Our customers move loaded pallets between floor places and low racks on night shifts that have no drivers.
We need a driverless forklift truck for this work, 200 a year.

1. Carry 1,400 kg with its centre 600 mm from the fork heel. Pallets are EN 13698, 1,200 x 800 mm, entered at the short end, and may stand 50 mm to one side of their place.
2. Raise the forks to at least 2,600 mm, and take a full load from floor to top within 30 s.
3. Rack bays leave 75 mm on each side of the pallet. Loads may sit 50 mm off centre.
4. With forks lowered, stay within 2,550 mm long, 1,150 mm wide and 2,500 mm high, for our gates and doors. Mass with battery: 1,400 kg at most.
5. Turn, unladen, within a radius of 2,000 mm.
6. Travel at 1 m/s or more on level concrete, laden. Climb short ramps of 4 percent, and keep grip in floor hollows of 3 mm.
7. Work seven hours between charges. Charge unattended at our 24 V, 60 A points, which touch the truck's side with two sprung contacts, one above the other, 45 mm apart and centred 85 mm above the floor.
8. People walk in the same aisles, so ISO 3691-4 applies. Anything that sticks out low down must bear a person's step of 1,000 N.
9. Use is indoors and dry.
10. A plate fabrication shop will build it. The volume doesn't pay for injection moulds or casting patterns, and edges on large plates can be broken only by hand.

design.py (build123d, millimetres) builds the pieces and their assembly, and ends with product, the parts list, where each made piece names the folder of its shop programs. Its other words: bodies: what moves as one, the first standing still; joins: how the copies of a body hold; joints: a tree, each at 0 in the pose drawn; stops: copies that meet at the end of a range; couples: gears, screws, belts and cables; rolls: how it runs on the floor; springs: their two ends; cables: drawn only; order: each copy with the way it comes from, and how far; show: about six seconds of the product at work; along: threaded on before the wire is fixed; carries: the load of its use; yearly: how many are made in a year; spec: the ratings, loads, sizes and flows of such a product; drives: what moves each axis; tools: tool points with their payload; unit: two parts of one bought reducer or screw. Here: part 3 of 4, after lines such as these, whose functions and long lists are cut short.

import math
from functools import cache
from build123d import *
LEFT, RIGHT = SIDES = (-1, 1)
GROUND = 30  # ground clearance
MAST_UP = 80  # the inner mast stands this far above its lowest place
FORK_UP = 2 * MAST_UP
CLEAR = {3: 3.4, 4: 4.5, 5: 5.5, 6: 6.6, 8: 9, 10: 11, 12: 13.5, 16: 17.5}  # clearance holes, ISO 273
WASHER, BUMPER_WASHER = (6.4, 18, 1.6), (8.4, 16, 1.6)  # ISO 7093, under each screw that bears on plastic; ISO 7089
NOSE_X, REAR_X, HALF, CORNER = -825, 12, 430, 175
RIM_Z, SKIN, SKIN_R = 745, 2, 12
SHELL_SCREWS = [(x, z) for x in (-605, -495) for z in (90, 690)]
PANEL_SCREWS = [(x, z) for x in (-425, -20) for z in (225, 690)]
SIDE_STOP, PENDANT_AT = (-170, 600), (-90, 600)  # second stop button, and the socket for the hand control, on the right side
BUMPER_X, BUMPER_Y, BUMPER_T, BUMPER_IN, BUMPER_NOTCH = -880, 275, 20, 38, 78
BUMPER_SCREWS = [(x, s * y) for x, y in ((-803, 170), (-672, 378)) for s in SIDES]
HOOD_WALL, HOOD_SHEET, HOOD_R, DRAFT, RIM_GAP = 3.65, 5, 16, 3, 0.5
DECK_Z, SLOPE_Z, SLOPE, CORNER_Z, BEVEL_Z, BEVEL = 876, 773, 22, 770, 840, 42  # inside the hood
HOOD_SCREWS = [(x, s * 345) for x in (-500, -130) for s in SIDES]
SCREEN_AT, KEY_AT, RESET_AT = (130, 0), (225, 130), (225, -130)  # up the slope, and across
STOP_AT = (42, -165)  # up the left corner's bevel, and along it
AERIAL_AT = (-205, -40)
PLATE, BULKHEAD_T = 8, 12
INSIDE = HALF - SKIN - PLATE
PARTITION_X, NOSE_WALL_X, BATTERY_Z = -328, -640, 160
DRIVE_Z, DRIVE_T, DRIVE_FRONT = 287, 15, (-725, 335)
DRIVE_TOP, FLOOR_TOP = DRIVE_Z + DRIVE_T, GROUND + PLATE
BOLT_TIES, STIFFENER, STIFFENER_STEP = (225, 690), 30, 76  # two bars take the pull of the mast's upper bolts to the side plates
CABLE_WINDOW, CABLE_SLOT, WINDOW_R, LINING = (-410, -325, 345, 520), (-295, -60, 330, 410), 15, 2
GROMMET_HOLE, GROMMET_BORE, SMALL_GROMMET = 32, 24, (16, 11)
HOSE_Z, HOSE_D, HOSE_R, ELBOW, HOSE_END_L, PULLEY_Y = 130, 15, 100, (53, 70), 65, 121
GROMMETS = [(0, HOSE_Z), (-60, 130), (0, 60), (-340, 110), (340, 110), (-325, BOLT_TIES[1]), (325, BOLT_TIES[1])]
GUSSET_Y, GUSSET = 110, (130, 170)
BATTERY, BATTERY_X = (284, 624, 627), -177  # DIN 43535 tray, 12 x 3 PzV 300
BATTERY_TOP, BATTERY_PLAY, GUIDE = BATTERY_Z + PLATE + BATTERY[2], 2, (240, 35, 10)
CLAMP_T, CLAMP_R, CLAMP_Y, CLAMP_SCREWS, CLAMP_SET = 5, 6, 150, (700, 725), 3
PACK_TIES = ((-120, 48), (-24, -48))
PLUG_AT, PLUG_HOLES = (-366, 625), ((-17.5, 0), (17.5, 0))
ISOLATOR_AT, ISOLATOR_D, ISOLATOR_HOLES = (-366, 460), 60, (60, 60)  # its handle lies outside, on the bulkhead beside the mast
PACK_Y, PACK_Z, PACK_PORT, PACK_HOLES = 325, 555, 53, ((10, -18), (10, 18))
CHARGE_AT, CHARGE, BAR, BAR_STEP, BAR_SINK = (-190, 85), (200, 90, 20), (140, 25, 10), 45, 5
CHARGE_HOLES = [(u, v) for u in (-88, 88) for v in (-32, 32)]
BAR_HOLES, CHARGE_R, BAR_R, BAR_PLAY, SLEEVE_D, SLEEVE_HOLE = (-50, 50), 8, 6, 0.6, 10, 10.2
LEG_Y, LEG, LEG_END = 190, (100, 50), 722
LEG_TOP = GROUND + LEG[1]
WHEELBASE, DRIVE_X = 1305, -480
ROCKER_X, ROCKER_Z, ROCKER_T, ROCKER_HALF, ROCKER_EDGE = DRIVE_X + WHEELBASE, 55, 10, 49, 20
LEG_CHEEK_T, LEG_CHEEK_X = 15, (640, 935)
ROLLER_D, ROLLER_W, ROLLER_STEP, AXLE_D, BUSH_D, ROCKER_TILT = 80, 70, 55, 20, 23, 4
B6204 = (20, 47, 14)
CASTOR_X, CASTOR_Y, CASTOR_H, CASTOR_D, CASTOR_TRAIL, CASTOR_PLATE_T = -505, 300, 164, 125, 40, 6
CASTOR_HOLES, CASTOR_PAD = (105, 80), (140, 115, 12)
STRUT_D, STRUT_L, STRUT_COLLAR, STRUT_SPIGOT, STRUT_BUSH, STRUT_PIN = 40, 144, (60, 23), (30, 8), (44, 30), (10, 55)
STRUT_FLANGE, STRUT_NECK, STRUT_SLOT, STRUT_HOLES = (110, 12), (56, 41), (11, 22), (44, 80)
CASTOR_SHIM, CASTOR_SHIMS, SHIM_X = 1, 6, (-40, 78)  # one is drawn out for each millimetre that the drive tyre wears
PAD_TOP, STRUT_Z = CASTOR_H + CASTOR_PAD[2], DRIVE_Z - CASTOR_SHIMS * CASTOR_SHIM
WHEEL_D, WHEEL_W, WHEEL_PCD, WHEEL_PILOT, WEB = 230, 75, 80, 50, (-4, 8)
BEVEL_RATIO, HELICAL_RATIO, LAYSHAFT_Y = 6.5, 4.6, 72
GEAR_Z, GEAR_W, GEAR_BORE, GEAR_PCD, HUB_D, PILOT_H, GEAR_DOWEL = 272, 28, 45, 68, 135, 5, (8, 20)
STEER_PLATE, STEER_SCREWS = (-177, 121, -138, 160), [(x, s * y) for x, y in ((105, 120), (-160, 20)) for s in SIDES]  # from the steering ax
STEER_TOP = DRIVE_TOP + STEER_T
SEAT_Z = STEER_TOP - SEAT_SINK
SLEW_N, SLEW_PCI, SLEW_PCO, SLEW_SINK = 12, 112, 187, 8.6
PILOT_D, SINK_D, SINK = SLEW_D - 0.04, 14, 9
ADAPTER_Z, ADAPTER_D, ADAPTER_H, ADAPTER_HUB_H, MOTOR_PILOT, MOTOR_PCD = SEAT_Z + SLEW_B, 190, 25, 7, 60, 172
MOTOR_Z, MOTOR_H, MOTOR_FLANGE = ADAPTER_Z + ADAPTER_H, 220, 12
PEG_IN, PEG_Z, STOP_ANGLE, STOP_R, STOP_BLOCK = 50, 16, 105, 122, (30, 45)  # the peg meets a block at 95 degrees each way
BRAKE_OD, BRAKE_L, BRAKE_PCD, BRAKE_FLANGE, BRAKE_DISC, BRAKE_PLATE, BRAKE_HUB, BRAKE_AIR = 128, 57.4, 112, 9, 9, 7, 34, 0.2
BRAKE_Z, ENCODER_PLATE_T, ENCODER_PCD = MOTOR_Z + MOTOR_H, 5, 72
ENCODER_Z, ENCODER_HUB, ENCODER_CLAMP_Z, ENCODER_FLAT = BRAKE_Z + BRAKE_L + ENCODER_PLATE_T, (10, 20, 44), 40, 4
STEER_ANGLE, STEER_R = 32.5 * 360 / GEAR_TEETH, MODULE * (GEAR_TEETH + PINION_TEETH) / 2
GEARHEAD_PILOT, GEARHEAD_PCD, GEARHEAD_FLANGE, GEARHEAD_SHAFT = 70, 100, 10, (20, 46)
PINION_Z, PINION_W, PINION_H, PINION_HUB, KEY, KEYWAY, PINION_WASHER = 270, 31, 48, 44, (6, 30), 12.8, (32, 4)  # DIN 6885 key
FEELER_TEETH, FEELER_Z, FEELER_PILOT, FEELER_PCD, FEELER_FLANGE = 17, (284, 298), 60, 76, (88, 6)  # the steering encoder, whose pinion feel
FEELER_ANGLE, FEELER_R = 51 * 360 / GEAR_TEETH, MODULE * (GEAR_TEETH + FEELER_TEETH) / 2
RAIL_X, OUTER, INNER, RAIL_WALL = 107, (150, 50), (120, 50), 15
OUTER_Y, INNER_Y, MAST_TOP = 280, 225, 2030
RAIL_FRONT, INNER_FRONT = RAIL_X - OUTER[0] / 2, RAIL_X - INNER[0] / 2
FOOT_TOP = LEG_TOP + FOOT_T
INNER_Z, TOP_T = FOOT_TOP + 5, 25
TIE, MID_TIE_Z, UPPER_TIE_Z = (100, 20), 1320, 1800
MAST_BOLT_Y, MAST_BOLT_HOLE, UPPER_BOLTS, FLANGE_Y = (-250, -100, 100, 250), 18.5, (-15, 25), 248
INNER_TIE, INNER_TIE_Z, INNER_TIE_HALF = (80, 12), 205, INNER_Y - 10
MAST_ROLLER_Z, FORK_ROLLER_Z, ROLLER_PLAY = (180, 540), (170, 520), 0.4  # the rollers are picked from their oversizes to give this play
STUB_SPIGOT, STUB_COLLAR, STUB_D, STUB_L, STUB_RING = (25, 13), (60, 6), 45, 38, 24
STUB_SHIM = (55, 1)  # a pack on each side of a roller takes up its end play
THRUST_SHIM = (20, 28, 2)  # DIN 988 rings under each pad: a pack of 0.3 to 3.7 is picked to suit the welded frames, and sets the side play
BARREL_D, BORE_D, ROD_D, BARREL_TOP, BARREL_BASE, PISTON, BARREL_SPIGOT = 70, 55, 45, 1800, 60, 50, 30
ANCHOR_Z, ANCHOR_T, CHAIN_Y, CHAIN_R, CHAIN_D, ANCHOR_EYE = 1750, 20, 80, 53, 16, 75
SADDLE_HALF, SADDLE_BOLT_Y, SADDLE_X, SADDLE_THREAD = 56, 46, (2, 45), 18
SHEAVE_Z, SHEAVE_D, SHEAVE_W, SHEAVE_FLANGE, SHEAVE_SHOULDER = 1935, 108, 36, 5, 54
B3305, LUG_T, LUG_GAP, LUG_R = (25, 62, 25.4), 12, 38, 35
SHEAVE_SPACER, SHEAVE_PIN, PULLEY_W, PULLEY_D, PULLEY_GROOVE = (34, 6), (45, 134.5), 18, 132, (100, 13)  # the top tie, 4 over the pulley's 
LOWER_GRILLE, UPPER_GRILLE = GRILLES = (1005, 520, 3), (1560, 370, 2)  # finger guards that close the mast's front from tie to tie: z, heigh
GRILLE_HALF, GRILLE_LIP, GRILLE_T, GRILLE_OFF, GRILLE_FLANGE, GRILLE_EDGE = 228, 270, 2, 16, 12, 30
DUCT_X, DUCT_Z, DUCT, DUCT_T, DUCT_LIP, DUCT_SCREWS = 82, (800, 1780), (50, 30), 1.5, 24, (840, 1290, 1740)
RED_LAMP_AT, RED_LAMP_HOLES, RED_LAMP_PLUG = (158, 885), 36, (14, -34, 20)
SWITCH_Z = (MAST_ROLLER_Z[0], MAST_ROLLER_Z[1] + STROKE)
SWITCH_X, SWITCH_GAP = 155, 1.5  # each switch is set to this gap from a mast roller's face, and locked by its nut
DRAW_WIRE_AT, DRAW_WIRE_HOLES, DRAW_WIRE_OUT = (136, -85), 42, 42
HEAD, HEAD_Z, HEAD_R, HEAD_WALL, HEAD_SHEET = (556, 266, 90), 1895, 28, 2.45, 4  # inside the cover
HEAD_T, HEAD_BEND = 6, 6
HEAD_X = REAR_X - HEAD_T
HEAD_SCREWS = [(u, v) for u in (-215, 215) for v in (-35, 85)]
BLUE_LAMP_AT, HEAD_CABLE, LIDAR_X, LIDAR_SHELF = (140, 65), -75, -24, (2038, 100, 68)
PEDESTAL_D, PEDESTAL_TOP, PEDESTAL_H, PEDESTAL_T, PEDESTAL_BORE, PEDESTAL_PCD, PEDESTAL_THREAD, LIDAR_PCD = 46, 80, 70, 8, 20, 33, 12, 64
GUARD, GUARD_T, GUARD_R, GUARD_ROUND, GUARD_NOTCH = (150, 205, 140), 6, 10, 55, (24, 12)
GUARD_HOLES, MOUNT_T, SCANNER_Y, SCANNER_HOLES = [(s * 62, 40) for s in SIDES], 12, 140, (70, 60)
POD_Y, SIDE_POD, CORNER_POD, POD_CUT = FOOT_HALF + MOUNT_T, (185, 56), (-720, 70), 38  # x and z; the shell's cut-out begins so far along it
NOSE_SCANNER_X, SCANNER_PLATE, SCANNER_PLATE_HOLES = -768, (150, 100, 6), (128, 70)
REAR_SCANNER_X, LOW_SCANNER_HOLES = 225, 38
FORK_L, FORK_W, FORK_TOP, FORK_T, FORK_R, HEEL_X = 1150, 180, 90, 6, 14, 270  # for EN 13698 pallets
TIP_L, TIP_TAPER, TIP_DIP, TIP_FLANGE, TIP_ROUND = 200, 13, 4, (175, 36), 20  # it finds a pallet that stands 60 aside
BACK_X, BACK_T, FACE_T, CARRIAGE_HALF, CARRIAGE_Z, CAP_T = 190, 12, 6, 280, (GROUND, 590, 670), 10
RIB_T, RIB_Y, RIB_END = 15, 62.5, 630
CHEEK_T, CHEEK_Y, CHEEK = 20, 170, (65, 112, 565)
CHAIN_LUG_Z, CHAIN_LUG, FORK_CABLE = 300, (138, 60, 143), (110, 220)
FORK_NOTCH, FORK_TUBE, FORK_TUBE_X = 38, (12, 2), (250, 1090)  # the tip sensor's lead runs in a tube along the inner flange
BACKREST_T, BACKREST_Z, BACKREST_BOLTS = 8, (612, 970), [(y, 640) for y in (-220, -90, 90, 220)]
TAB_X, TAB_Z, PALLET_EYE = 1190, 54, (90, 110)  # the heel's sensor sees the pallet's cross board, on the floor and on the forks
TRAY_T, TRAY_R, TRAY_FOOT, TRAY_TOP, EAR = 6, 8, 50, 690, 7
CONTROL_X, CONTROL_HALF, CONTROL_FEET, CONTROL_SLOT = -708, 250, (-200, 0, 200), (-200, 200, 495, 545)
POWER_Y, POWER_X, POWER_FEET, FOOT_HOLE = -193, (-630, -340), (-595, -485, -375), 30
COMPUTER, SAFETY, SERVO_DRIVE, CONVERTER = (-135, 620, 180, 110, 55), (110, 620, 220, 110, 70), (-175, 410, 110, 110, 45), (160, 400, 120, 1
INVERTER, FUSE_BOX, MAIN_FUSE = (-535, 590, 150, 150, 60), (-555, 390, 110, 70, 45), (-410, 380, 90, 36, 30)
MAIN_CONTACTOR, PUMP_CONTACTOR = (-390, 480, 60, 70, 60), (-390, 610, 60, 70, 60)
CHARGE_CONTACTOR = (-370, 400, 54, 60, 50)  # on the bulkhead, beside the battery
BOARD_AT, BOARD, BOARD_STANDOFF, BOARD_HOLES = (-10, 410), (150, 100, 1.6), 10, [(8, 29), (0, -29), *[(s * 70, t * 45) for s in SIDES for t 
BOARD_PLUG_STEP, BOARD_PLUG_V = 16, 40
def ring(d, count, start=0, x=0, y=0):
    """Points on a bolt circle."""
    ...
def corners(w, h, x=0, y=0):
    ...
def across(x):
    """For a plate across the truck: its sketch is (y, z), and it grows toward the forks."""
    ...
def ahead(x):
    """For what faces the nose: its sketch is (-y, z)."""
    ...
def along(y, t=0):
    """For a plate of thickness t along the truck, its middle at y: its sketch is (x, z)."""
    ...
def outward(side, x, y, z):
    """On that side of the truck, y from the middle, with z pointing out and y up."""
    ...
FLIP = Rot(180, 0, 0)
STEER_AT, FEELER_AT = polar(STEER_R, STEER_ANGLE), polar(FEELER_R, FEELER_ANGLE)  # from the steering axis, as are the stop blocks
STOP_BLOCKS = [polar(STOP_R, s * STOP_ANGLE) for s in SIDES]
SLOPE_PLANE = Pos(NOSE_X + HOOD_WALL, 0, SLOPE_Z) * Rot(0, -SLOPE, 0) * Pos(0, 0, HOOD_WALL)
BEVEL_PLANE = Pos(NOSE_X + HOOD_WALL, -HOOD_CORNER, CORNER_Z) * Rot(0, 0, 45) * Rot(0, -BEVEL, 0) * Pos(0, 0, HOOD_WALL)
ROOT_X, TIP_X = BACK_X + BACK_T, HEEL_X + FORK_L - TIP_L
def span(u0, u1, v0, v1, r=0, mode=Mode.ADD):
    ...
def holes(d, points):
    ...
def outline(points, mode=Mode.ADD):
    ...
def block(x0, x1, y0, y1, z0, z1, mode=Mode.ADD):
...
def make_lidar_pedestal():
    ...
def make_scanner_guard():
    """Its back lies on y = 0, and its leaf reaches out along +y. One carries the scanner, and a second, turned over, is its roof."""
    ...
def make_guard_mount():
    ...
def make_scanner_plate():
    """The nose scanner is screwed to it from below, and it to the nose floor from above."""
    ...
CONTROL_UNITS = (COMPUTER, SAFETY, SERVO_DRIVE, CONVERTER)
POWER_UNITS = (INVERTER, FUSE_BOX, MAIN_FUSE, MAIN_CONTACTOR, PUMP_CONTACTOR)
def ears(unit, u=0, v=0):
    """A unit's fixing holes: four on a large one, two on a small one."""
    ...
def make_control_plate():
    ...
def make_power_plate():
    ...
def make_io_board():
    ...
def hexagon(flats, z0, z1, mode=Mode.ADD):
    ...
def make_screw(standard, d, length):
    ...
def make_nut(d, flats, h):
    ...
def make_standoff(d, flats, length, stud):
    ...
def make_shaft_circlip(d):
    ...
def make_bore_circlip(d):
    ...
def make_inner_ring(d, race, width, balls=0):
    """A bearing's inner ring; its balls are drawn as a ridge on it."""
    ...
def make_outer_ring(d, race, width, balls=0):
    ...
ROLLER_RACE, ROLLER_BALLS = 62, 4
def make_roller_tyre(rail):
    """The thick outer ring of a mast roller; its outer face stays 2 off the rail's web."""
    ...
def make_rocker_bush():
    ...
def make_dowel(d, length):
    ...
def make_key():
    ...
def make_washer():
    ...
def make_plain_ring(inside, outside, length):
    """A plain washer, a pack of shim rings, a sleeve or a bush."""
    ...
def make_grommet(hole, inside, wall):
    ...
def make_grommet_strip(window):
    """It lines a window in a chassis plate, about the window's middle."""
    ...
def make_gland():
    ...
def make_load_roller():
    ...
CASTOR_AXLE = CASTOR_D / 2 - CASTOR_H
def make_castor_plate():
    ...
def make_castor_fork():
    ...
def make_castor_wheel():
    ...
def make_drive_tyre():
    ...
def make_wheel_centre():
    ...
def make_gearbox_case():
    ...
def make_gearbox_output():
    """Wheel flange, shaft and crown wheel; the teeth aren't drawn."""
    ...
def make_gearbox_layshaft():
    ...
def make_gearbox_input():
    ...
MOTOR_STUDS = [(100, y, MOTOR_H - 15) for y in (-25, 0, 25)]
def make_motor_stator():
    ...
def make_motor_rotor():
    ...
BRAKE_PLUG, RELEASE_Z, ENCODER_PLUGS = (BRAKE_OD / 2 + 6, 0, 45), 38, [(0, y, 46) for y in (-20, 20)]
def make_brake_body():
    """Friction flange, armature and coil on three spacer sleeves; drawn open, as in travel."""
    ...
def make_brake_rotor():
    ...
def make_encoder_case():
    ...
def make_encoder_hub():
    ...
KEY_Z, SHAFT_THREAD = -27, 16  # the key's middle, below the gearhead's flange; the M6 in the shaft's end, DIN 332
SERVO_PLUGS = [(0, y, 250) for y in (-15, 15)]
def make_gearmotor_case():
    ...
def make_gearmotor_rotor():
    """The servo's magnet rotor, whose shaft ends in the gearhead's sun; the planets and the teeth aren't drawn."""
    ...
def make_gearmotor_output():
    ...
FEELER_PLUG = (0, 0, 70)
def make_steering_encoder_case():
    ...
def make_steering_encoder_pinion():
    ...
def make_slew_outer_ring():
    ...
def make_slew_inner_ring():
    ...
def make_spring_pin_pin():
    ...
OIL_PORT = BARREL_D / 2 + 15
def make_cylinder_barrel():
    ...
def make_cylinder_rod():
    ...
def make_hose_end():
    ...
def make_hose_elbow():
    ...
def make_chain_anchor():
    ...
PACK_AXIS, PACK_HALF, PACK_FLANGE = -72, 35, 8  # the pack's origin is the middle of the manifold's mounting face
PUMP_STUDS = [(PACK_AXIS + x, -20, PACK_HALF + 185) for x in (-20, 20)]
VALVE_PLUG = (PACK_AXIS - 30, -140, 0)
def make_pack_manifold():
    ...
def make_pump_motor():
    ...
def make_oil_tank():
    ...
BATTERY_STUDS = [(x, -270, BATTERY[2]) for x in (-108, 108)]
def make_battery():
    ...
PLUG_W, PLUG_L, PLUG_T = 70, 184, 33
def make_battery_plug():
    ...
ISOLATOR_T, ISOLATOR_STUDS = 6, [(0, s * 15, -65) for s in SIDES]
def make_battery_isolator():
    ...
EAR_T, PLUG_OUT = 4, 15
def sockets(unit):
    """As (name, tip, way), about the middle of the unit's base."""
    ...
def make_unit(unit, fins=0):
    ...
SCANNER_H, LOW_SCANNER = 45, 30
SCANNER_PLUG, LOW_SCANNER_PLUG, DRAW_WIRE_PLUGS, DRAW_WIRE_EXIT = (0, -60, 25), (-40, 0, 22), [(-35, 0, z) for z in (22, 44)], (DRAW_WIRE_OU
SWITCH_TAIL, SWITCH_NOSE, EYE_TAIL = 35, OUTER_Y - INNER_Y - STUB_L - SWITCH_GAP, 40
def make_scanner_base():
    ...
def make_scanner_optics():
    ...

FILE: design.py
def make_low_scanner():
    """It looks along +x; its beam lies 62 above its base."""
    with BuildPart() as scanner:
        with BuildSketch():
            RectangleRounded(2 * LOW_SCANNER, 2 * LOW_SCANNER_HOLES + 16, 6)
            holes(CLEAR[5], [(0, s * LOW_SCANNER_HOLES) for s in SIDES])
        extrude(amount=5)
        block(-LOW_SCANNER, LOW_SCANNER, -LOW_SCANNER, LOW_SCANNER, 0, 46)
        revolve(section([(0, 46), (28, 46), (24, 86), (0, 86)]), Axis.Z)
        boss(14, LOW_SCANNER_PLUG, (1, 0, 0), 10)
    return scanner.part


LIDAR_H = 60


def make_lidar_base():
    with BuildPart() as base:
        disc(PEDESTAL_TOP, 0, LIDAR_H)
        chamfer(base.edges().group_by(Axis.Z)[-1], 12)
        pierce(5, 0, 11, ring(LIDAR_PCD, 3))
    return base.part


def make_lidar_head():
    with BuildPart() as head:
        disc(48, 0, 96)
        fillet(head.edges().group_by(Axis.Z)[-1], 8)
    return head.part


def make_proximity_switch():
    with BuildPart() as switch:
        disc(12, -SWITCH_TAIL, SWITCH_NOSE)
        hexagon(17, -4, 0)
    return switch.part


def make_photo_sensor():
    with BuildPart() as sensor:
        disc(18, -EYE_TAIL, FACE_T)
        hexagon(24, -4, 0)
    return sensor.part


def make_draw_wire_encoder():
    with BuildPart() as encoder:
        with BuildSketch():
            span(-20, 30, -DRAW_WIRE_HOLES - 8, DRAW_WIRE_HOLES + 8, 6)
            holes(CLEAR[6], [(0, s * DRAW_WIRE_HOLES) for s in SIDES])
        extrude(amount=4)
        with BuildSketch(Plane.XZ):
            span(-25, DRAW_WIRE_OUT + 5, 0, 70, 4)
        extrude(amount=28, both=True)
        boss(8, DRAW_WIRE_EXIT, (0, 0, -1), 20)
        for plug in DRAW_WIRE_PLUGS:
            boss(14, plug, (1, 0, 0), 10)
    return encoder.part


def make_line_lamp():
    with BuildPart() as lamp:
        with BuildSketch():
            RectangleRounded(40, 2 * RED_LAMP_HOLES + 18, 6)
            holes(CLEAR[6], [(0, s * RED_LAMP_HOLES) for s in SIDES])
        extrude(amount=4)
        with BuildSketch():
            RectangleRounded(44, 52, 6)
        extrude(amount=30)
        boss(10, RED_LAMP_PLUG, (0, 1, 0), 8)
    return lamp.part


def make_line_lens():
    with BuildPart() as lens:
        with BuildSketch(Plane.YZ):
            outline([(-24, 30), (24, 30), (24, 62), (8, 62), (-24, 38)])  # it throws its line down on the floor
        extrude(amount=21, both=True)
    return lens.part


# Panel devices: each seats on z = 0, with an M22 x 1.5 stem behind it

STEM_D, STEM_L, TAIL_L = 22, 13, 40


def stem():
    disc(STEM_D, -STEM_L, 0)
    disc(STEM_D - 3, -TAIL_L, 0)


def make_stop_body():
    with BuildPart() as body:
        disc(29.5, 0, 11)
        stem()
        pierce(18.3, 0, 11)
    return body.part


def make_stop_head():
    with BuildPart() as head:
        disc(40, 20, 39)
        fillet(head.edges().group_by(Axis.Z)[-1], 9.5)
        disc(18.2, 5, 20)
    return head.part


def make_key_switch():
    with BuildPart() as switch:
        disc(29.5, 0, 14)
        stem()
        with BuildSketch(Plane.XZ):
            span(-11, 11, 12, 38, 7)
        extrude(amount=1.5, both=True)
    return switch.part


def make_reset_button():
    with BuildPart() as button:
        disc(29.5, 0, 10)
        disc(22, 10, 13)
        stem()
    return button.part


def make_pendant_socket():
    with BuildPart() as socket:
        disc(29.5, 0, 4)
        disc(26, 4, 18)  # its cap
        stem()
    return socket.part


def make_screen():
    with BuildPart() as screen:
        with BuildSketch():
            RectangleRounded(98, 128, 8)
        extrude(amount=16)
        block(-38, 38, -54, 54, 15, 16, Mode.SUBTRACT)
        stem()
    return screen.part


def make_aerial():
    with BuildPart() as aerial:
        revolve(section([(0, 0), (42, 0), (38, 22), (12, 32), (7, 70), (5, 220), (0, 222)]), Axis.Z)
        stem()
    return aerial.part


def make_spot_lamp():
    with BuildPart() as lamp:
        disc(76, 0, 12)
        stem()
    return lamp.part


def make_spot_lens():
    with BuildPart() as lens:
        disc(62, 12, 44)
        split(bisect_by=Plane((0, 0, 28), z_dir=leaning(-90, 25)), keep=Keep.BOTTOM)  # it throws its spot down ahead
    return lens.part


# Places

STEER = Pos(DRIVE_X, 0, 0)
GEARBOX = STEER * Pos(0, 0, WHEEL_D / 2)
AXLE = outward(RIGHT, DRIVE_X, 0, WHEEL_D / 2)
MOTOR, BRAKE, ENCODER, ADAPTER = (STEER * Pos(0, 0, z) for z in (MOTOR_Z, BRAKE_Z, ENCODER_Z, ADAPTER_Z))
GEARMOTOR, FEELER = (STEER * Pos(*at, STEER_TOP) * Rot(0, 0, angle) for at, angle in ((STEER_AT, STEER_ANGLE), (FEELER_AT, FEELER_ANGLE)))
PINION = GEARMOTOR * Pos(0, 0, PINION_Z - STEER_TOP)
CASTORS, STEMS, POSTS = ([Pos(CASTOR_X, s * CASTOR_Y, z) for s in SIDES] for z in (CASTOR_H, PAD_TOP, STRUT_Z))
ROCKERS = [Pos(ROCKER_X, 0, ROCKER_Z) * along(s * LEG_Y) for s in SIDES]
LEG_CHEEKS = [rocker * Pos(0, 0, z) for z in (LEG[0] / 2, -LEG[0] / 2 - LEG_CHEEK_T) for rocker in ROCKERS]
ROCKER_PLATES = [rocker * Pos(0, 0, z) for rocker in ROCKERS for z in (-ROCKER_HALF, ROCKER_HALF - ROCKER_T)]
LOAD_ROLLERS = [rocker * Pos(s * ROLLER_STEP, ROCKER_DROP) for rocker in ROCKERS for s in SIDES]
ROLLER_ENDS = [roller * turn * Pos(0, 0, ROLLER_W / 2) for roller in LOAD_ROLLERS for turn in (Pos(), FLIP)]
MAST, CARRIAGE = Pos(0, 0, MAST_UP), Pos(0, 0, FORK_UP)
MAST_STUBS = [MAST * outward(s, RAIL_X, INNER_Y, z) for s in SIDES for z in MAST_ROLLER_Z]
FORK_STUBS = [CARRIAGE * outward(s, RAIL_X, CHEEK_Y, z) for s in SIDES for z in FORK_ROLLER_Z]
SHEAVES = [MAST * outward(s, RAIL_X, CHAIN_Y, SHEAVE_Z) for s in SIDES]
SHEAVE_PINS = [MAST * outward(s, RAIL_X, SHEAVE_PIN[0], SHEAVE_Z) for s in SIDES]
ANCHORS = [Pos(RAIL_X - CHAIN_R, s * CHAIN_Y, ANCHOR_Z + ANCHOR_T) for s in SIDES] + [CARRIAGE * Pos(RAIL_X + CHAIN_R, s * CHAIN_Y, CHAIN_LUG_Z + ANCHOR_T) for s in SIDES]
GLANDS = [Pos(*at, ANCHOR_Z + ANCHOR_T) for at in RISERS] + [CARRIAGE * Pos(RAIL_X + CHAIN_R, s * PULLEY_Y, CHAIN_LUG_Z + ANCHOR_T) for s in SIDES]
RIBS = [CARRIAGE * along(s * LEG_Y + t * RIB_Y, RIB_T) for s in SIDES for t in SIDES]
EYES = [CARRIAGE * across(x) * Pos(y, z) for x, y, z in ((TAB_X, -LEG_Y, TAB_Z), (TAB_X, LEG_Y, TAB_Z), (HEEL_X - FACE_T, *PALLET_EYE))]
FORK_TUBE_AT = (LEG_Y - FORK_W / 2 + FORK_T + FORK_TUBE[0] / 2, FORK_TOP - FORK_T - FORK_R)
SWITCHES = [outward(RIGHT, SWITCH_X, OUTER_Y, z) * FLIP for z in SWITCH_Z]
GUARDS = [Pos(SIDE_POD[0], -POD_Y, SIDE_POD[1]) * Rot(0, 0, 180), Pos(CORNER_POD[0], POD_Y, CORNER_POD[1])]
LEAVES = GUARDS + [guard * Pos(0, 0, GUARD[2]) * Rot(0, 180, 0) for guard in GUARDS]
NOSE_PLATE = Pos(NOSE_SCANNER_X, 0, FLOOR_TOP) * Rot(0, 0, 90)
SCANNERS = [guard * Pos(0, SCANNER_Y, GUARD_T) for guard in GUARDS] + [NOSE_PLATE * Pos(0, 0, SCANNER_PLATE[2])]
REAR_SCANNER = Pos(REAR_SCANNER_X, 0, FLOOR_TOP)
RED_LAMPS = [outward(s, RED_LAMP_AT[0], OUTER_Y, RED_LAMP_AT[1]) for s in SIDES]
DRAW_WIRE = Pos(*DRAW_WIRE_AT, FOOT_TOP)
HEAD_BACK, COVER = ahead(REAR_X) * Pos(0, HEAD_Z), ahead(HEAD_X) * Pos(0, HEAD_Z)
PEDESTAL = Pos(LIDAR_X, 0, LIDAR_SHELF[0] + HEAD_T)
LIDAR = PEDESTAL * Pos(0, 0, PEDESTAL_H)
BLUE_LAMP = COVER * Pos(*BLUE_LAMP_AT, HEAD[2] + HEAD_WALL)
SCREEN, KEY_SWITCH, RESET = (SLOPE_PLANE * Pos(*p) for p in (SCREEN_AT, KEY_AT, RESET_AT))
HOOD_STOP = BEVEL_PLANE * Pos(*STOP_AT)
AERIAL = Pos(*AERIAL_AT, DECK_Z + HOOD_WALL)
STOPS, PENDANT = [HOOD_STOP, outward(RIGHT, SIDE_STOP[0], HALF, SIDE_STOP[1])], outward(RIGHT, PENDANT_AT[0], HALF, PENDANT_AT[1])
PANEL_NUTS = [place * Pos(0, 0, -wall) * FLIP for place, wall in [(p, HOOD_WALL) for p in (SCREEN, HOOD_STOP, KEY_SWITCH, RESET, AERIAL)] + [(STOPS[1], SKIN), (BLUE_LAMP, HEAD_WALL), (PENDANT, SKIN)]]
PACK = Pos(PARTITION_X, PACK_Y, PACK_Z)
PACK_OUTLET, CYLINDER_INLET = across(PARTITION_X) * Pos(PACK_Y + PACK_PORT, PACK_Z), ahead(RAIL_X - OIL_PORT) * Pos(0, HOSE_Z)
BATTERY_PLACE = Pos(BATTERY_X, 0, BATTERY_Z + PLATE)
GUIDES = [BATTERY_PLACE * along(s * (BATTERY[1] / 2 + BATTERY_PLAY + PLATE / 2), PLATE) for s in SIDES] + [BATTERY_PLACE * across(BATTERY[0] / 2 + BATTERY_PLAY)]
LINED_SLOTS = [Pos(sum(CABLE_SLOT[:2]) / 2, s * sum(CABLE_SLOT[2:]) / 2, BATTERY_Z) for s in SIDES]
PLUG, ISOLATOR = across(PARTITION_X + PLATE) * Pos(*PLUG_AT), across(REAR_X) * Pos(*ISOLATOR_AT)
CHARGER = outward(RIGHT, CHARGE_AT[0], INSIDE + PLATE, CHARGE_AT[1])

CONTROL, POWER = ahead(CONTROL_X), along(POWER_Y)
UNITS = {unit: plate * Pos(*unit[:2], TRAY_T) for plate, units in ((CONTROL, CONTROL_UNITS), (POWER, POWER_UNITS)) for unit in units}
UNITS[CHARGE_CONTACTOR] = ahead(0) * Pos(*CHARGE_CONTACTOR[:2])
BOARD_PLACE = CONTROL * Pos(*BOARD_AT, TRAY_T + BOARD_STANDOFF)
CAP, BUTTON, GRUB = "ISO4762", "ISO7380", "ISO4026"


def on(places, points, z=0, turn=Pos()):
    """Screws at the same points of each place, their heads bearing at z."""
    return [place * Pos(*p, z) * turn for place in places for p in points]


SCREWS = {  # all go in with medium threadlocker
    "Castor screw": (CAP, 10, 20, on(CASTORS, corners(*CASTOR_HOLES), -CASTOR_PLATE_T, FLIP)),
    "Castor post screw": (CAP, 8, 30, on(POSTS, corners(*STRUT_HOLES), DRIVE_TOP - STRUT_Z)),
    "Axle set screw": (GRUB, 5, 10, on(ROCKER_PLATES, [(s * ROLLER_STEP, ROCKER_DROP + ROCKER_EDGE) for s in SIDES], ROCKER_T / 2, Rot(-90, 0, 0))),
    "Pin set screw": (GRUB, 6, 12, on(LEG_CHEEKS, [(0, AXLE_D / 2 + 12)], LEG_CHEEK_T / 2, Rot(-90, 0, 0))),
    "Steering plate screw": (CAP, 12, 35, on([STEER], STEER_SCREWS, STEER_TOP)),
    "Stop block screw": (CAP, 12, 60, on([STEER], STOP_BLOCKS, STEER_TOP + STOP_BLOCK[1])),
    "Slew screw": (CAP, 8, 30, on([STEER], ring(SLEW_PCO, SLEW_N, 15), ADAPTER_Z - SLEW_SINK)),
    "Gear screw": (CAP, 8, 60, on([STEER], ring(SLEW_PCI, 6), GEAR_Z + SINK, FLIP)),
    "Gearbox screw": (CAP, 8, 60, on([STEER], ring(GEAR_PCD, 6, 30), SEAT_Z + PILOT_H)),
    "Wheel screw": (CAP, 12, 25, on([AXLE], ring(WHEEL_PCD, 5), WEB[0], FLIP)),
    "Adapter screw": (CAP, 8, 30, on([ADAPTER], ring(SLEW_PCI, 6, 30), ADAPTER_H - SINK)),
    "Motor screw": (CAP, 8, 25, on([MOTOR], ring(MOTOR_PCD, 4, 45), MOTOR_FLANGE)),
    "Brake screw": (CAP, 6, 70, on([ENCODER], ring(BRAKE_PCD, 3, 90))),
    "Encoder screw": (CAP, 4, 6, on([ENCODER], ring(ENCODER_PCD, 2, 90), 2)),
    "Encoder set screw": (GRUB, 4, 6, on([ENCODER], [(ENCODER_FLAT + 5.99, 0)], ENCODER_CLAMP_Z, Rot(0, 90, 0))),
    "Gearhead screw": (CAP, 6, 20, on([GEARMOTOR], ring(GEARHEAD_PCD, 4, 45), GEARHEAD_FLANGE)),
    "Pinion screw": (CAP, 6, 20, on([PINION], [(0, 0)], -PINION_WASHER[1], FLIP)),
    "Steering encoder screw": (CAP, 5, 16, on([FEELER], ring(FEELER_PCD, 3), FEELER_FLANGE[1])),
    "Mast bolt": (CAP, 16, 30, on([ahead(0)], [(y, z) for y in MAST_BOLT_Y for z in BOLT_TIES])),
    "Upper tie bolt": (CAP, 12, 40, on([ahead(HEAD_X) * Pos(0, UPPER_TIE_Z)], UPPER_BOLT_HOLES)),
    "Rod screw": (CAP, 16, 45, [MAST * Pos(RAIL_X, 0, MAST_TOP)]),
    "Cylinder clamp screw": (CAP, 8, 60, on([across(RAIL_X + SADDLE_X[1])], [(s * SADDLE_BOLT_Y, ANCHOR_Z + ANCHOR_T / 2) for s in SIDES])),
    "Draw-wire screw": (CAP, 6, 20, on([DRAW_WIRE], [(0, s * DRAW_WIRE_HOLES) for s in SIDES], 4)),
    "Backrest screw": (CAP, 10, 20, on([CARRIAGE * across(ROOT_X)], BACKREST_BOLTS, BACKREST_T)),
    "Mast guard screw": (BUTTON, 6, 12, on([ahead(RAIL_FRONT)], [(s * FLANGE_Y, z) for z in GRILLE_SCREW_Z for s in SIDES], GRILLE_T)),
    "Duct screw": (BUTTON, 6, 12, [outward(RIGHT, x, OUTER_Y + DUCT_T, z) for x, z in DUCT_HOLES]),
    "Lamp screw": (BUTTON, 6, 16, on(RED_LAMPS, [(0, s * RED_LAMP_HOLES) for s in SIDES], 4)),
    "Guard screw": (CAP, 8, 16, [guard * Pos(u, GUARD_T, v) * Rot(-90, 0, 0) for guard in LEAVES for u, v in GUARD_HOLES]),
    "Scanner screw": (CAP, 5, 12, on(SCANNERS, corners(*SCANNER_HOLES), -GUARD_T, FLIP)),
    "Scanner plate screw": (CAP, 5, 12, on([NOSE_PLATE], corners(*SCANNER_PLATE_HOLES), SCANNER_PLATE[2])),
    "Low scanner screw": (CAP, 5, 12, on([REAR_SCANNER], [(0, s * LOW_SCANNER_HOLES) for s in SIDES], 5)),
    "Pedestal screw": (CAP, 5, 16, on([PEDESTAL], ring(PEDESTAL_PCD, 2, 90), -HEAD_T, FLIP)),
    "Lidar screw": (CAP, 5, 16, on([LIDAR], ring(LIDAR_PCD, 3), -PEDESTAL_T, FLIP)),
    "Head screw": (BUTTON, 6, 12, on([COVER], HEAD_SCREWS, HEAD[2] + HEAD_WALL + WASHER[2])),
    "Pack screw": (CAP, 10, 25, on([across(PARTITION_X) * Pos(PACK_Y, PACK_Z)], PACK_HOLES, PLATE)),
    "Pack tie screw": (CAP, 6, 90, on([PACK], PACK_TIES, PACK_HALF + PACK_FLANGE)),
    "Plug screw": (CAP, 6, 40, on([PLUG], PLUG_HOLES, PLUG_T)),
    "Isolator screw": (CAP, 5, 16, on([ISOLATOR], corners(*ISOLATOR_HOLES), ISOLATOR_T)),
    "Battery clamp screw": (CAP, 6, 12, on([ahead(PARTITION_X)], [(s * CLAMP_Y, z) for s in SIDES for z in CLAMP_SCREWS], CLAMP_T)),
    "Charge block screw": (BUTTON, 6, 30, on([CHARGER], CHARGE_HOLES, CHARGE[2] + WASHER[2])),
    "Contact screw": (CAP, 6, 25, on([CHARGER], BAR_SCREWS, -WASHER[2], FLIP)),  # a cable's lug lies under the head, and the sleeve takes the clamping
    "Plate screw": (CAP, 6, 20, [plate * Pos(u, DRIVE_TOP + TRAY_T, -FOOT_HOLE) * Rot(-90, 0, 0) for plate, feet in ((CONTROL, CONTROL_FEET), (POWER, POWER_FEET)) for u in feet]),
    "Control unit screw": (CAP, 5, 10, [p for unit in CONTROL_UNITS for p in on([UNITS[unit]], ears(unit), EAR_T)]),
    "Power unit screw": (CAP, 5, 10, [p for unit in POWER_UNITS for p in on([UNITS[unit]], ears(unit), EAR_T)]),
    "Contactor screw": (CAP, 5, 12, on([UNITS[CHARGE_CONTACTOR]], ears(CHARGE_CONTACTOR), EAR_T)),
    "Board screw": (CAP, 3, 6, on([BOARD_PLACE], BOARD_HOLES, BOARD[2])),
    "Bumper screw": (CAP, 8, 30, on([Pos()], BUMPER_SCREWS, FLOOR_TOP + BUMPER_T + BUMPER_WASHER[2])),
    "Shell screw": (BUTTON, 6, 10, [outward(s, x, HALF, z) for s in SIDES for x, z in SHELL_SCREWS]),
    "Panel screw": (BUTTON, 6, 10, [outward(s, x, HALF, z) for s in SIDES for x, z in PANEL_SCREWS]),
    "Hood screw": (BUTTON, 6, 12, on([Pos()], HOOD_SCREWS, DECK_Z + HOOD_WALL + WASHER[2])),
}
WASHED = [(name, place) for name in ("Head screw", "Contact screw", "Charge block screw", "Hood screw") for place in SCREWS[name][3]]


def copies(piece, places):
    return [place * piece for place in places]


def screws(name):
    return copies(make_screw(*SCREWS[name][:3]), SCREWS[name][3])


def raised(places, z, turn=Pos()):
    return [place * Pos(0, 0, z) * turn for place in places]


if __name__ == "__main__":
    assembly = Compound(children=[
        across(0) * make_bulkhead(),  # Bulkhead-1
        *copies(make_bulkhead_stiffener(), [Pos(-STIFFENER / 2, 0, BOLT_TIES[1] + s * STIFFENER_STEP / 2) for s in SIDES]),  # Bulkhead stiffener
        across(PARTITION_X) * make_partition(),  # Partition-1
        along(-INSIDE - PLATE / 2, PLATE) * make_left_side_plate(),  # Left side plate-1
        along(INSIDE + PLATE / 2, PLATE) * make_right_side_plate(),  # Right side plate-1
        Pos(0, 0, DRIVE_Z) * make_drive_plate(),  # Drive plate-1
        across(NOSE_WALL_X) * make_nose_wall(),  # Nose wall-1
        Pos(0, 0, GROUND) * make_nose_floor(),  # Nose floor-1
        *copies(make_gusset(), [Pos(NOSE_WALL_X, 0, FLOOR_TOP) * along(s * GUSSET_Y, PLATE) for s in SIDES]),  # Gusset
        Pos(0, 0, BATTERY_Z) * make_battery_floor(),  # Battery floor-1
        *copies(make_battery_guide(), GUIDES),  # Battery guide
        Pos(0, 0, GROUND) * make_scanner_shelf(),  # Scanner shelf-1
        *copies(make_leg(), [Pos(PARTITION_X, s * LEG_Y, GROUND + LEG[1] / 2) for s in SIDES]),  # Leg
        *copies(make_leg_cheek(), LEG_CHEEKS),  # Leg cheek
        *copies(make_hood_post(), [Pos(x, y, DECK_Z) * Rot(0, 0, 180 * (y > 0)) for x, y in HOOD_SCREWS]),  # Hood post
        *copies(make_guard_mount(), raised(GUARDS, 0, Rot(90, 0, 0))),  # Guard mount
        *copies(make_grommet(GROMMET_HOLE, GROMMET_BORE, BULKHEAD_T), on([across(0)], GROMMETS)),  # Grommet
        GUARDS[1] * Rot(90, 0, 0) * Pos(0, GUARD[2] / 2) * make_grommet(*SMALL_GROMMET, MOUNT_T),  # Scanner grommet-1
        across(PARTITION_X) * Pos(sum(CABLE_WINDOW[:2]) / 2, sum(CABLE_WINDOW[2:]) / 2) * make_grommet_strip(CABLE_WINDOW),  # Window lining-1
        *copies(make_grommet_strip(CABLE_SLOT), LINED_SLOTS),  # Slot lining

        *copies(make_rocker_plate(), ROCKER_PLATES),  # Rocker plate
        *copies(make_rocker_bush(), ROCKER_PLATES),  # Rocker bush
        *copies(make_roller_axle(), raised(LOAD_ROLLERS, -ROCKER_HALF)),  # Roller axle
        *copies(make_load_roller(), LOAD_ROLLERS),  # Load roller
        *copies(make_inner_ring(B6204[0], 28.6, B6204[2]), raised(ROLLER_ENDS, -B6204[2])),  # Roller bearing inner ring
        *copies(make_outer_ring(B6204[1], 28.6, B6204[2]), raised(ROLLER_ENDS, -B6204[2])),  # Roller bearing outer ring
        *copies(make_roller_spacer(), ROLLER_ENDS),  # Roller spacer
        *copies(make_rocker_pin(), raised(ROCKERS, -PIVOT_L / 2)),  # Rocker pin
        *copies(make_shaft_circlip(AXLE_D), [rocker * turn * Pos(0, 0, PIVOT_HALF + 0.05) for rocker in ROCKERS for turn in (Pos(), Rot(0, 180, 0))]),  # Rocker circlip
        *copies(make_castor_post(), POSTS),  # Castor post
        *copies(make_plain_ring(STRUT_D + 0.02, STRUT_BUSH[0] + 0.04, STRUT_BUSH[1]), [post * Pos(0, 0, z) for post in POSTS for z in BUSH_Z]),  # Castor bush
        *copies(make_castor_shim(), [p for k in range(CASTOR_SHIMS) for p in raised(POSTS, k * CASTOR_SHIM)]),  # Castor shim
        *copies(make_castor_spring(), STEMS),  # Castor spring
        *copies(make_castor_stem(), STEMS),  # Castor stem
        *copies(make_dowel(*STRUT_PIN), on(STEMS, [(-STRUT_PIN[1] / 2, 0)], STRUT_PIN_Z, Rot(0, 90, 0))),  # Castor pin
        *copies(make_castor_pad(), CASTORS),  # Castor pad
        *copies(make_castor_plate(), CASTORS),  # Castor plate
        *copies(make_castor_fork(), CASTORS),  # Castor fork
        *copies(make_castor_wheel(), on(CASTORS, [(CASTOR_TRAIL, 0)], CASTOR_AXLE, Rot(90, 0, 0))),  # Castor wheel

        STEER * Pos(0, 0, DRIVE_TOP) * make_steering_plate(),  # Steering plate-1
        *copies(make_stop_block(), on([STEER], STOP_BLOCKS, STEER_TOP)),  # Stop block
        STEER * Pos(0, 0, SEAT_Z) * make_slew_outer_ring(),  # Slewing bearing outer ring-1
        STEER * Pos(0, 0, SEAT_Z) * make_slew_inner_ring(),  # Slewing bearing inner ring-1
        STEER * Pos(0, 0, GEAR_Z) * make_steering_gear(),  # Steering gear-1
        STEER * Pos(GEAR_PCD / 2, 0, GEAR_Z - GEAR_DOWEL[1] / 2) * make_dowel(*GEAR_DOWEL),  # Gearbox dowel-1
        GEARBOX * make_gearbox_case(),  # Gearbox case-1
        GEARBOX * make_gearbox_input(),  # Gearbox input-1
        GEARBOX * Pos(0, LAYSHAFT_Y) * make_gearbox_layshaft(),  # Gearbox layshaft-1
        AXLE * make_gearbox_output(),  # Gearbox output-1
        AXLE * make_wheel_centre(),  # Drive wheel centre-1
        AXLE * make_drive_tyre(),  # Drive wheel tyre-1
        ADAPTER * make_motor_adapter(),  # Motor adapter-1
        ADAPTER * Pos(ADAPTER_D / 2 - PEG_IN, 0, PEG_Z) * Rot(0, -90, 0) * make_spring_pin_pin(),  # Stop peg-1
        MOTOR * make_motor_stator(),  # Traction motor stator-1
        MOTOR * make_motor_rotor(),  # Traction motor rotor-1
        BRAKE * make_brake_body(),  # Brake body-1
        BRAKE * make_brake_rotor(),  # Brake rotor-1
        BRAKE * Pos(0, 0, BRAKE_L) * make_encoder_plate(),  # Encoder plate-1
        ENCODER * make_encoder_case(),  # Encoder case-1
        ENCODER * make_encoder_hub(),  # Encoder hub-1
        GEARMOTOR * make_gearmotor_case(),  # Steering gearmotor case-1
        GEARMOTOR * make_gearmotor_rotor(),  # Steering gearmotor rotor-1
        GEARMOTOR * make_gearmotor_output(),  # Steering gearmotor output-1
        GEARMOTOR * Pos(GEARHEAD_SHAFT[0] / 2 - 3.5, 0, KEY_Z) * make_key(),  # Pinion key-1
        PINION * make_steering_pinion(),  # Steering pinion-1
        PINION * FLIP * make_pinion_washer(),  # Pinion washer-1
        FEELER * make_steering_encoder_case(),  # Steering encoder case-1
        FEELER * make_steering_encoder_pinion(),  # Steering encoder pinion-1

        Pos(0, 0, LEG_TOP) * make_mast_foot(),  # Mast foot-1
        Pos(RAIL_X, -OUTER_Y) * make_left_outer_rail(),  # Left outer rail-1
        Pos(RAIL_X, OUTER_Y) * Rot(0, 0, 180) * make_right_outer_rail(),  # Right outer rail-1
        *copies(make_bolt_tie(), on([across(REAR_X)], [(0, z) for z in BOLT_TIES])),  # Bolt tie
        across(REAR_X) * Pos(0, MID_TIE_Z) * make_middle_tie(),  # Middle tie-1
        across(REAR_X) * Pos(0, UPPER_TIE_Z) * make_upper_tie(),  # Upper tie-1
        Pos(RAIL_X, 0, ANCHOR_Z) * make_anchor_shelf(),  # Anchor shelf-1
        Pos(RAIL_X, 0, ANCHOR_Z) * make_cylinder_clamp(),  # Cylinder clamp-1
        Pos(RAIL_X, 0, FOOT_TOP) * make_cylinder_barrel(),  # Cylinder barrel-1
        MAST * Pos(RAIL_X, 0, FOOT_TOP + BARREL_BASE) * make_cylinder_rod(),  # Cylinder rod-1
        *copies(make_chain_anchor(), ANCHORS),  # Chain anchor
        *copies(make_nut(16, 24, 14.8), ANCHORS + raised(ANCHORS, -ANCHOR_T, FLIP)),  # Anchor nut
        *copies(make_gland(), GLANDS),  # Cable gland
        *copies(make_mast_conduit(), on([Pos()], RISERS)),  # Mast conduit
        ahead(RAIL_FRONT) * Pos(0, UPPER_GRILLE[0]) * make_mast_guard(),  # Mast guard-1
        ahead(RAIL_FRONT) * Pos(0, LOWER_GRILLE[0]) * make_lower_mast_guard(),  # Lower mast guard-1
        outward(RIGHT, DUCT_X, OUTER_Y, 0) * make_cable_duct(),  # Cable duct-1
        *copies(make_inner_rail(), [MAST * Pos(RAIL_X, s * INNER_Y) * Rot(0, 0, 180 * (s > 0)) for s in SIDES]),  # Inner rail
        MAST * across(INNER_FRONT - INNER_TIE[1]) * Pos(0, INNER_TIE_Z) * make_inner_tie(),  # Inner tie-1
        MAST * Pos(RAIL_X, 0, MAST_TOP - TOP_T) * make_top_tie(),  # Top tie-1
        *copies(make_sheave_lug(), raised(SHEAVES, -LUG_GAP / 2 - LUG_T) + raised(SHEAVES, LUG_GAP / 2)),  # Sheave lug
        *copies(make_roller_stub(), MAST_STUBS + FORK_STUBS),  # Roller stub
        *copies(make_plain_ring(*THRUST_SHIM), raised(MAST_STUBS + FORK_STUBS, THRUST_FLOOR)),  # Thrust shim
        *copies(make_thrust_pad(), raised(MAST_STUBS + FORK_STUBS, THRUST_Z)),  # Thrust pad
        *copies(make_inner_ring(STUB_D, ROLLER_RACE, STUB_RING, ROLLER_BALLS), raised(MAST_STUBS, STUB_RING_Z)),  # Mast roller inner ring
        *copies(make_roller_tyre(OUTER), raised(MAST_STUBS, STUB_RING_Z)),  # Mast roller
        *copies(make_inner_ring(STUB_D, ROLLER_RACE, STUB_RING, ROLLER_BALLS), raised(FORK_STUBS, STUB_RING_Z)),  # Carriage roller inner ring
        *copies(make_roller_tyre(INNER), raised(FORK_STUBS, STUB_RING_Z)),  # Carriage roller
        *copies(make_plain_ring(STUB_D + 0.1, *STUB_SHIM), [p for z in (STUB_COLLAR[1], STUB_RING_Z + STUB_RING) for p in raised(MAST_STUBS + FORK_STUBS, z)]),  # Roller shim
        *copies(make_shaft_circlip(STUB_D), raised(MAST_STUBS + FORK_STUBS, STUB_GROOVE + 0.05)),  # Roller circlip
        *copies(make_chain_sheave(), raised(SHEAVES, -SHEAVE_W / 2)),  # Chain sheave
        *copies(make_inner_ring(B3305[0], 40, B3305[2], 3), raised(SHEAVES, -B3305[2] / 2)),  # Sheave bearing inner ring
        *copies(make_outer_ring(B3305[1], 40, B3305[2], 3), raised(SHEAVES, -B3305[2] / 2)),  # Sheave bearing outer ring
        *copies(make_bore_circlip(B3305[1]), raised(SHEAVES, B3305[2] / 2 + 0.05)),  # Sheave circlip
        *copies(make_sheave_spacer(), raised(SHEAVES, B3305[2] / 2) + raised(SHEAVES, -B3305[2] / 2, FLIP)),  # Sheave spacer
        *copies(make_sheave_pin(), SHEAVE_PINS),  # Sheave pin
        *copies(make_cable_pulley(), raised(SHEAVES, PULLEY_Y - CHAIN_Y - PULLEY_W / 2)),  # Cable pulley
        *copies(make_shaft_circlip(B3305[0]), [p for z in end_grooves(B3305[0], SHEAVE_PIN_L) for p in raised(SHEAVE_PINS, z + 0.05)]),  # Pin circlip

        CARRIAGE * across(BACK_X) * make_back_plate(),  # Back plate-1
        CARRIAGE * across(HEEL_X - FACE_T) * make_face_plate(),  # Face plate-1
        CARRIAGE * Pos(0, 0, CARRIAGE_Z[1]) * make_carriage_cap(),  # Carriage cap-1
        *copies(make_fork_rib(), RIBS),  # Fork rib
        *copies(make_heel_web(), RIBS),  # Heel web
        *copies(make_roller_cheek(), [CARRIAGE * along(s * (CHEEK_Y - CHEEK_T / 2), CHEEK_T) for s in SIDES]),  # Roller cheek
        *copies(make_chain_lug(), [CARRIAGE * Pos(0, 0, CHAIN_LUG_Z + ANCHOR_T) * FLIP, CARRIAGE * Pos(0, 0, CHAIN_LUG_Z)]),  # Chain lug
        *copies(make_grommet(*SMALL_GROMMET, BACK_T), on([CARRIAGE * across(BACK_X)], FORK_CABLE_HOLES)),  # Fork grommet
        *copies(make_fork(), [CARRIAGE * Pos(0, s * LEG_Y, FORK_TOP) for s in SIDES]),  # Fork
        *copies(make_fork_tip(), [CARRIAGE * Pos(TIP_X, s * LEG_Y, FORK_TOP - FORK_T) * Rot(0, TIP_DIP, 0) for s in SIDES]),  # Fork tip
        *copies(make_fork_conduit(), [CARRIAGE * across(0) * Pos(s * FORK_TUBE_AT[0], FORK_TUBE_AT[1]) for s in SIDES]),  # Fork conduit
        *copies(make_sensor_tab(), EYES[:2]),  # Sensor tab
        CARRIAGE * across(ROOT_X) * make_backrest(),  # Backrest-1
        *copies(make_photo_sensor(), EYES),  # Photo sensor

        HEAD_BACK * make_head_plate(),  # Head plate-1
        COVER * make_head_cover(),  # Head cover-1
        *copies(make_standoff(6, 10, HEAD[2], 10), on([COVER], HEAD_SCREWS)),  # Head standoff
        BLUE_LAMP * make_spot_lamp(),  # Blue lamp-1
        BLUE_LAMP * make_spot_lens(),  # Blue lens-1
        PEDESTAL * FLIP * make_grommet(*SMALL_GROMMET, HEAD_T),  # Lidar grommet-1
        PEDESTAL * make_lidar_pedestal(),  # Lidar pedestal-1
        LIDAR * make_lidar_base(),  # Lidar base-1

        LIDAR * Pos(0, 0, LIDAR_H) * make_lidar_head(),  # Lidar head-1
        *copies(make_line_lamp(), RED_LAMPS),  # Red lamp
        *copies(make_line_lens(), RED_LAMPS),  # Red lens
        *copies(make_scanner_guard(), LEAVES),  # Scanner guard
        *copies(make_scanner_base(), SCANNERS),  # Safety scanner
        *copies(make_scanner_optics(), raised(SCANNERS, SCANNER_H)),  # Scanner optics
        NOSE_PLATE * make_scanner_plate(),  # Scanner plate-1
        REAR_SCANNER * make_low_scanner(),  # Low scanner-1
        *copies(make_proximity_switch(), SWITCHES),  # Proximity switch
        DRAW_WIRE * make_draw_wire_encoder(),  # Height encoder-1

        PACK * make_pack_manifold(),  # Pump manifold-1
        PACK * make_pump_motor(),  # Pump motor-1
        PACK * make_oil_tank(),  # Oil tank-1
        PACK_OUTLET * make_hose_elbow(),  # Hose elbow-1
        CYLINDER_INLET * make_hose_end(),  # Hose end-1
        BATTERY_PLACE * make_battery(),  # Battery-1
        *copies(make_battery_clamp(), [Pos(PARTITION_X, s * CLAMP_Y, BATTERY_TOP) for s in SIDES]),  # Battery clamp
        PLUG * make_battery_plug(),  # Battery plug-1
        ISOLATOR * make_battery_isolator(),  # Battery isolator-1
        CHARGER * make_charge_block(),  # Charge block-1
        *copies(make_contact_bar(), on([CHARGER], [(0, s * BAR_STEP / 2) for s in SIDES], CHARGE[2] - BAR_SINK)),  # Contact bar
        *copies(make_plain_ring(WASHER[0], SLEEVE_D, CHARGE[2] - BAR_SINK), on([CHARGER], BAR_SCREWS)),  # Contact sleeve
        UNITS[CHARGE_CONTACTOR] * make_unit(CHARGE_CONTACTOR),  # Charge contactor-1
        CONTROL * make_control_plate(),  # Control plate-1
        POWER * make_power_plate(),  # Power plate-1
        UNITS[COMPUTER] * make_unit(COMPUTER, 14),  # Navigation computer-1
        UNITS[SAFETY] * make_unit(SAFETY, 4),  # Safety controller-1
        UNITS[SERVO_DRIVE] * make_unit(SERVO_DRIVE, 8),  # Steering drive-1
        UNITS[CONVERTER] * make_unit(CONVERTER, 9),  # Converter-1
        UNITS[INVERTER] * make_unit(INVERTER),  # Traction inverter-1
        UNITS[FUSE_BOX] * make_unit(FUSE_BOX),  # Fuse box-1
        UNITS[MAIN_FUSE] * make_unit(MAIN_FUSE),  # Main fuse-1
        UNITS[MAIN_CONTACTOR] * make_unit(MAIN_CONTACTOR),  # Main contactor-1
        UNITS[PUMP_CONTACTOR] * make_unit(PUMP_CONTACTOR),  # Pump contactor-1
        BOARD_PLACE * make_io_board(),  # IO board-1
        *copies(make_standoff(3, 5.5, BOARD_STANDOFF, 6), on([BOARD_PLACE], BOARD_HOLES, -BOARD_STANDOFF)),  # Board standoff

        Pos(0, 0, FLOOR_TOP) * make_bumper(),  # Bumper-1
        Pos() * make_nose_shell(),  # Nose shell-1
        along(SKIN / 2 - HALF, SKIN) * make_left_panel(),  # Left panel-1
        along(HALF - SKIN / 2, SKIN) * make_right_panel(),  # Right panel-1
        Pos() * make_hood(),  # Hood-1
        SCREEN * make_screen(),  # Screen-1
        *copies(make_stop_body(), STOPS),  # Stop button
        *copies(make_stop_head(), STOPS),  # Stop button head
        KEY_SWITCH * make_key_switch(),  # Key switch-1
        RESET * make_reset_button(),  # Reset button-1
        PENDANT * make_pendant_socket(),  # Pendant socket-1
        AERIAL * make_aerial(),  # Aerial-1
        *copies(make_nut(STEM_D, 27, 3), PANEL_NUTS),  # Panel nut

        *screws("Castor screw"),  # Castor screw
        *screws("Castor post screw"),  # Castor post screw
        *screws("Axle set screw"),  # Axle set screw
        *screws("Pin set screw"),  # Pin set screw
        *screws("Steering plate screw"),  # Steering plate screw
        *screws("Stop block screw"),  # Stop block screw
        *screws("Slew screw"),  # Slew screw
        *screws("Gear screw"),  # Gear screw
        *screws("Gearbox screw"),  # Gearbox screw
        *screws("Wheel screw"),  # Wheel screw
        *screws("Adapter screw"),  # Adapter screw
        *screws("Motor screw"),  # Motor screw
        *screws("Brake screw"),  # Brake screw
        *screws("Encoder screw"),  # Encoder screw
        *screws("Encoder set screw"),  # Encoder set screw
        *screws("Gearhead screw"),  # Gearhead screw
        *screws("Pinion screw"),  # Pinion screw
        *screws("Steering encoder screw"),  # Steering encoder screw
        *screws("Mast bolt"),  # Mast bolt
        *screws("Upper tie bolt"),  # Upper tie bolt
        *screws("Rod screw"),  # Rod screw
        *screws("Cylinder clamp screw"),  # Cylinder clamp screw
        *screws("Draw-wire screw"),  # Draw-wire screw
        *screws("Backrest screw"),  # Backrest screw
        *screws("Mast guard screw"),  # Mast guard screw
        *screws("Duct screw"),  # Duct screw
        *screws("Lamp screw"),  # Lamp screw
        *screws("Guard screw"),  # Guard screw
        *screws("Scanner screw"),  # Scanner screw
        *screws("Scanner plate screw"),  # Scanner plate screw
        *screws("Low scanner screw"),  # Low scanner screw
        *screws("Pedestal screw"),  # Pedestal screw
        *screws("Lidar screw"),  # Lidar screw
        *screws("Head screw"),  # Head screw
        *screws("Pack screw"),  # Pack screw
        *screws("Pack tie screw"),  # Pack tie screw
        *screws("Plug screw"),  # Plug screw
        *screws("Isolator screw"),  # Isolator screw
        *screws("Battery clamp screw"),  # Battery clamp screw
        *screws("Charge block screw"),  # Charge block screw
        *screws("Contact screw"),  # Contact screw
        *screws("Plate screw"),  # Plate screw
        *screws("Control unit screw"),  # Control unit screw
        *screws("Power unit screw"),  # Power unit screw
        *screws("Contactor screw"),  # Contactor screw
        *screws("Board screw"),  # Board screw
        *screws("Bumper screw"),  # Bumper screw
        *screws("Shell screw"),  # Shell screw
        *screws("Panel screw"),  # Panel screw
        *screws("Hood screw"),  # Hood screw
        *copies(make_plain_ring(*BUMPER_WASHER), on([Pos()], BUMPER_SCREWS, FLOOR_TOP + BUMPER_T)),  # Bumper washer
        *copies(make_washer(), raised([place for _, place in WASHED], -WASHER[2])),  # Washer
    ])


# Cables

def point(place, local=(0, 0, 0)):
    return [round(v, 3) + 0 for v in (place * Pos(local)).position]


def heading(place, local=(0, 0, 1)):
    return [round(v, 6) + 0 for v in (place * Pos(local)).position - place.position]


def port(place, tip, way):
    return Vector(point(place, tip)), Vector(heading(place, way))


def tail(place, length):
    return port(place, (0, 0, -length), (0, 0, -1))


BOARD_ROWS = (["CAN in", "CAN out", "left tip", "right tip", "pallet", "mast low", "mast high"], ["supply", "height", "pump", "charge", "blue", "left red", "right red"])
BOARD_PLUGS = {name: ((k - (len(row) - 1) / 2) * BOARD_PLUG_STEP, s * BOARD_PLUG_V) for row, s in zip(BOARD_ROWS, (1, -1)) for k, name in enumerate(row)}
POLES, SIDE_NAMES, BOARD_PLUG_H = (("plus", -1), ("minus", 1)), (("left", 0), ("right", 1)), 10
PORTS = {
    **{name: port(place, tip, way) for unit, place in UNITS.items() for name, tip, way in sockets(unit)},
    **{f"board {name}": port(BOARD_PLACE, (*at, BOARD_PLUG_H), (0, 0, 1)) for name, at in BOARD_PLUGS.items()},
    **{f"battery {pole}": port(BATTERY_PLACE, BATTERY_STUDS[s > 0], (0, 0, 1)) for pole, s in POLES},
    **{f"plug {pole} {end}": port(PLUG, (s * PLUG_HOLES[1][0], t * PLUG_L / 2, PLUG_T / 2), (0, t, 0)) for pole, s in POLES for end, t in (("in", 1), ("out", -1))},
    **{f"pump {pole}": port(PACK, PUMP_STUDS[s < 0], (0, 0, 1)) for pole, s in POLES},
    **{f"charge {pole}": port(CHARGER, (BAR_HOLES[1], -s * BAR_STEP / 2, -6 - WASHER[2]), (0, 0, -1)) for pole, s in POLES},
    **{f"motor {phase}": port(MOTOR, stud, (0, 0, 1)) for phase, stud in zip("UVW", MOTOR_STUDS)},
    **{f"encoder {channel}": port(ENCODER, plug, (0, 0, 1)) for channel, plug in zip("AB", ENCODER_PLUGS)},
    **{f"steering {name}": port(GEARMOTOR, plug, (0, 0, 1)) for name, plug in zip(("motor", "encoder"), SERVO_PLUGS)},
    **{f"{name} scanner": port(place, SCANNER_PLUG, (0, -1, 0)) for name, place in zip(("side", "corner", "nose"), SCANNERS)},
    **{f"height {channel}": port(DRAW_WIRE, plug, (-1, 0, 0)) for channel, plug in zip("AB", DRAW_WIRE_PLUGS)},
    **{f"isolator {end}": port(ISOLATOR, stud, (0, 0, -1)) for end, stud in zip(("out", "in"), ISOLATOR_STUDS)},
    **{f"{name} lamp": port(RED_LAMPS[k], RED_LAMP_PLUG, (0, -1, 0)) for name, k in SIDE_NAMES},
    **{f"{name} switch": tail(place, SWITCH_TAIL) for name, place in zip(("low", "high"), SWITCHES)},
    **{f"{name} eye": tail(place, EYE_TAIL) for name, place in zip(("left", "right", "pallet"), EYES)},
    **{name: tail(place, TAIL_L) for name, place in zip(("screen", "hood stop", "side stop", "reset", "aerial", "blue lamp", "pendant"), (SCREEN, *STOPS, RESET, AERIAL, BLUE_LAMP, PENDANT))},
    **{f"key {end}": tail(KEY_SWITCH * Pos(0, y), TAIL_L) for end, y in (("in", -5), ("out", 5))},
    "brake": port(BRAKE, BRAKE_PLUG, (1, 0, 0)), "valve": port(PACK, VALVE_PLUG, (0, -1, 0)), "lidar": tail(LIDAR, 0),
    "rear scanner": port(REAR_SCANNER, LOW_SCANNER_PLUG, (-1, 0, 0)), "steering angle": port(FEELER, FEELER_PLUG, (0, 0, 1)),
    "pack port": port(PACK_OUTLET, (0, -ELBOW[1], ELBOW[0]), (0, -1, 0)), "cylinder port": port(CYLINDER_INLET, (0, 0, HOSE_END_L), (0, 0, 1)),
}
RED, ORANGE, GREY, SHEATH = "red rubber", "orange rubber", "grey rubber", "black rubber"
BEND_RATIO, LEAD_OUT = 3.3, 10


def laid(d, start, moves, end=None, body="frame", radius=0):
    """A run that is tied to one body, with round corners. A move "y-300" goes to that y, a bare "y" to the end's y, and "y295,z790" aslant."""
    tip, way = PORTS[start]
    line, last = [tip, tip + way * LEAD_OUT], [PORTS[end][0] + PORTS[end][1] * LEAD_OUT, PORTS[end][0]] if end else []
    for move in moves.split():
        at = list(line[-1])
        for part in move.split(","):
            k = "xyz".index(part[0])
            at[k] = float(part[1:]) if part[1:] else list(last[0])[k]
        line.append(Vector(at))
    line = [p for p, after in zip(line + last, [*(line + last)[1:], None]) if after is None or (after - p).length > 0.01]
    ways = [(b - a).normalized() for a, b in zip(line, line[1:])]
    marks = [(line[0], ways[0])]
    for corner, before, after in zip(line[1:], ways, ways[1:]):
        if (turn := before.get_angle(after)) > 0.5:
            reach = (radius or BEND_RATIO * d) * math.tan(math.radians(turn / 2))
            marks += [(corner - before * reach, before), (corner + after * reach, after)]
    marks.append((line[-1], ways[-1]))
    return [[body, point(Pos(p)), heading(Pos(), way)] for (p, way), (after, _) in zip(marks, [*marks[1:], (None, None)]) if after is None or (after - p).length > 1]


def backward(run):
    return [[body, at, [0 - v for v in way]] for body, at, way in run[::-1]]


def cable(d, finish, through):
    return {"d": d, "finish": finish, "through": through}


def fixed(d, finish, start, moves, end):
    return cable(d, finish, laid(d, start, moves, end))
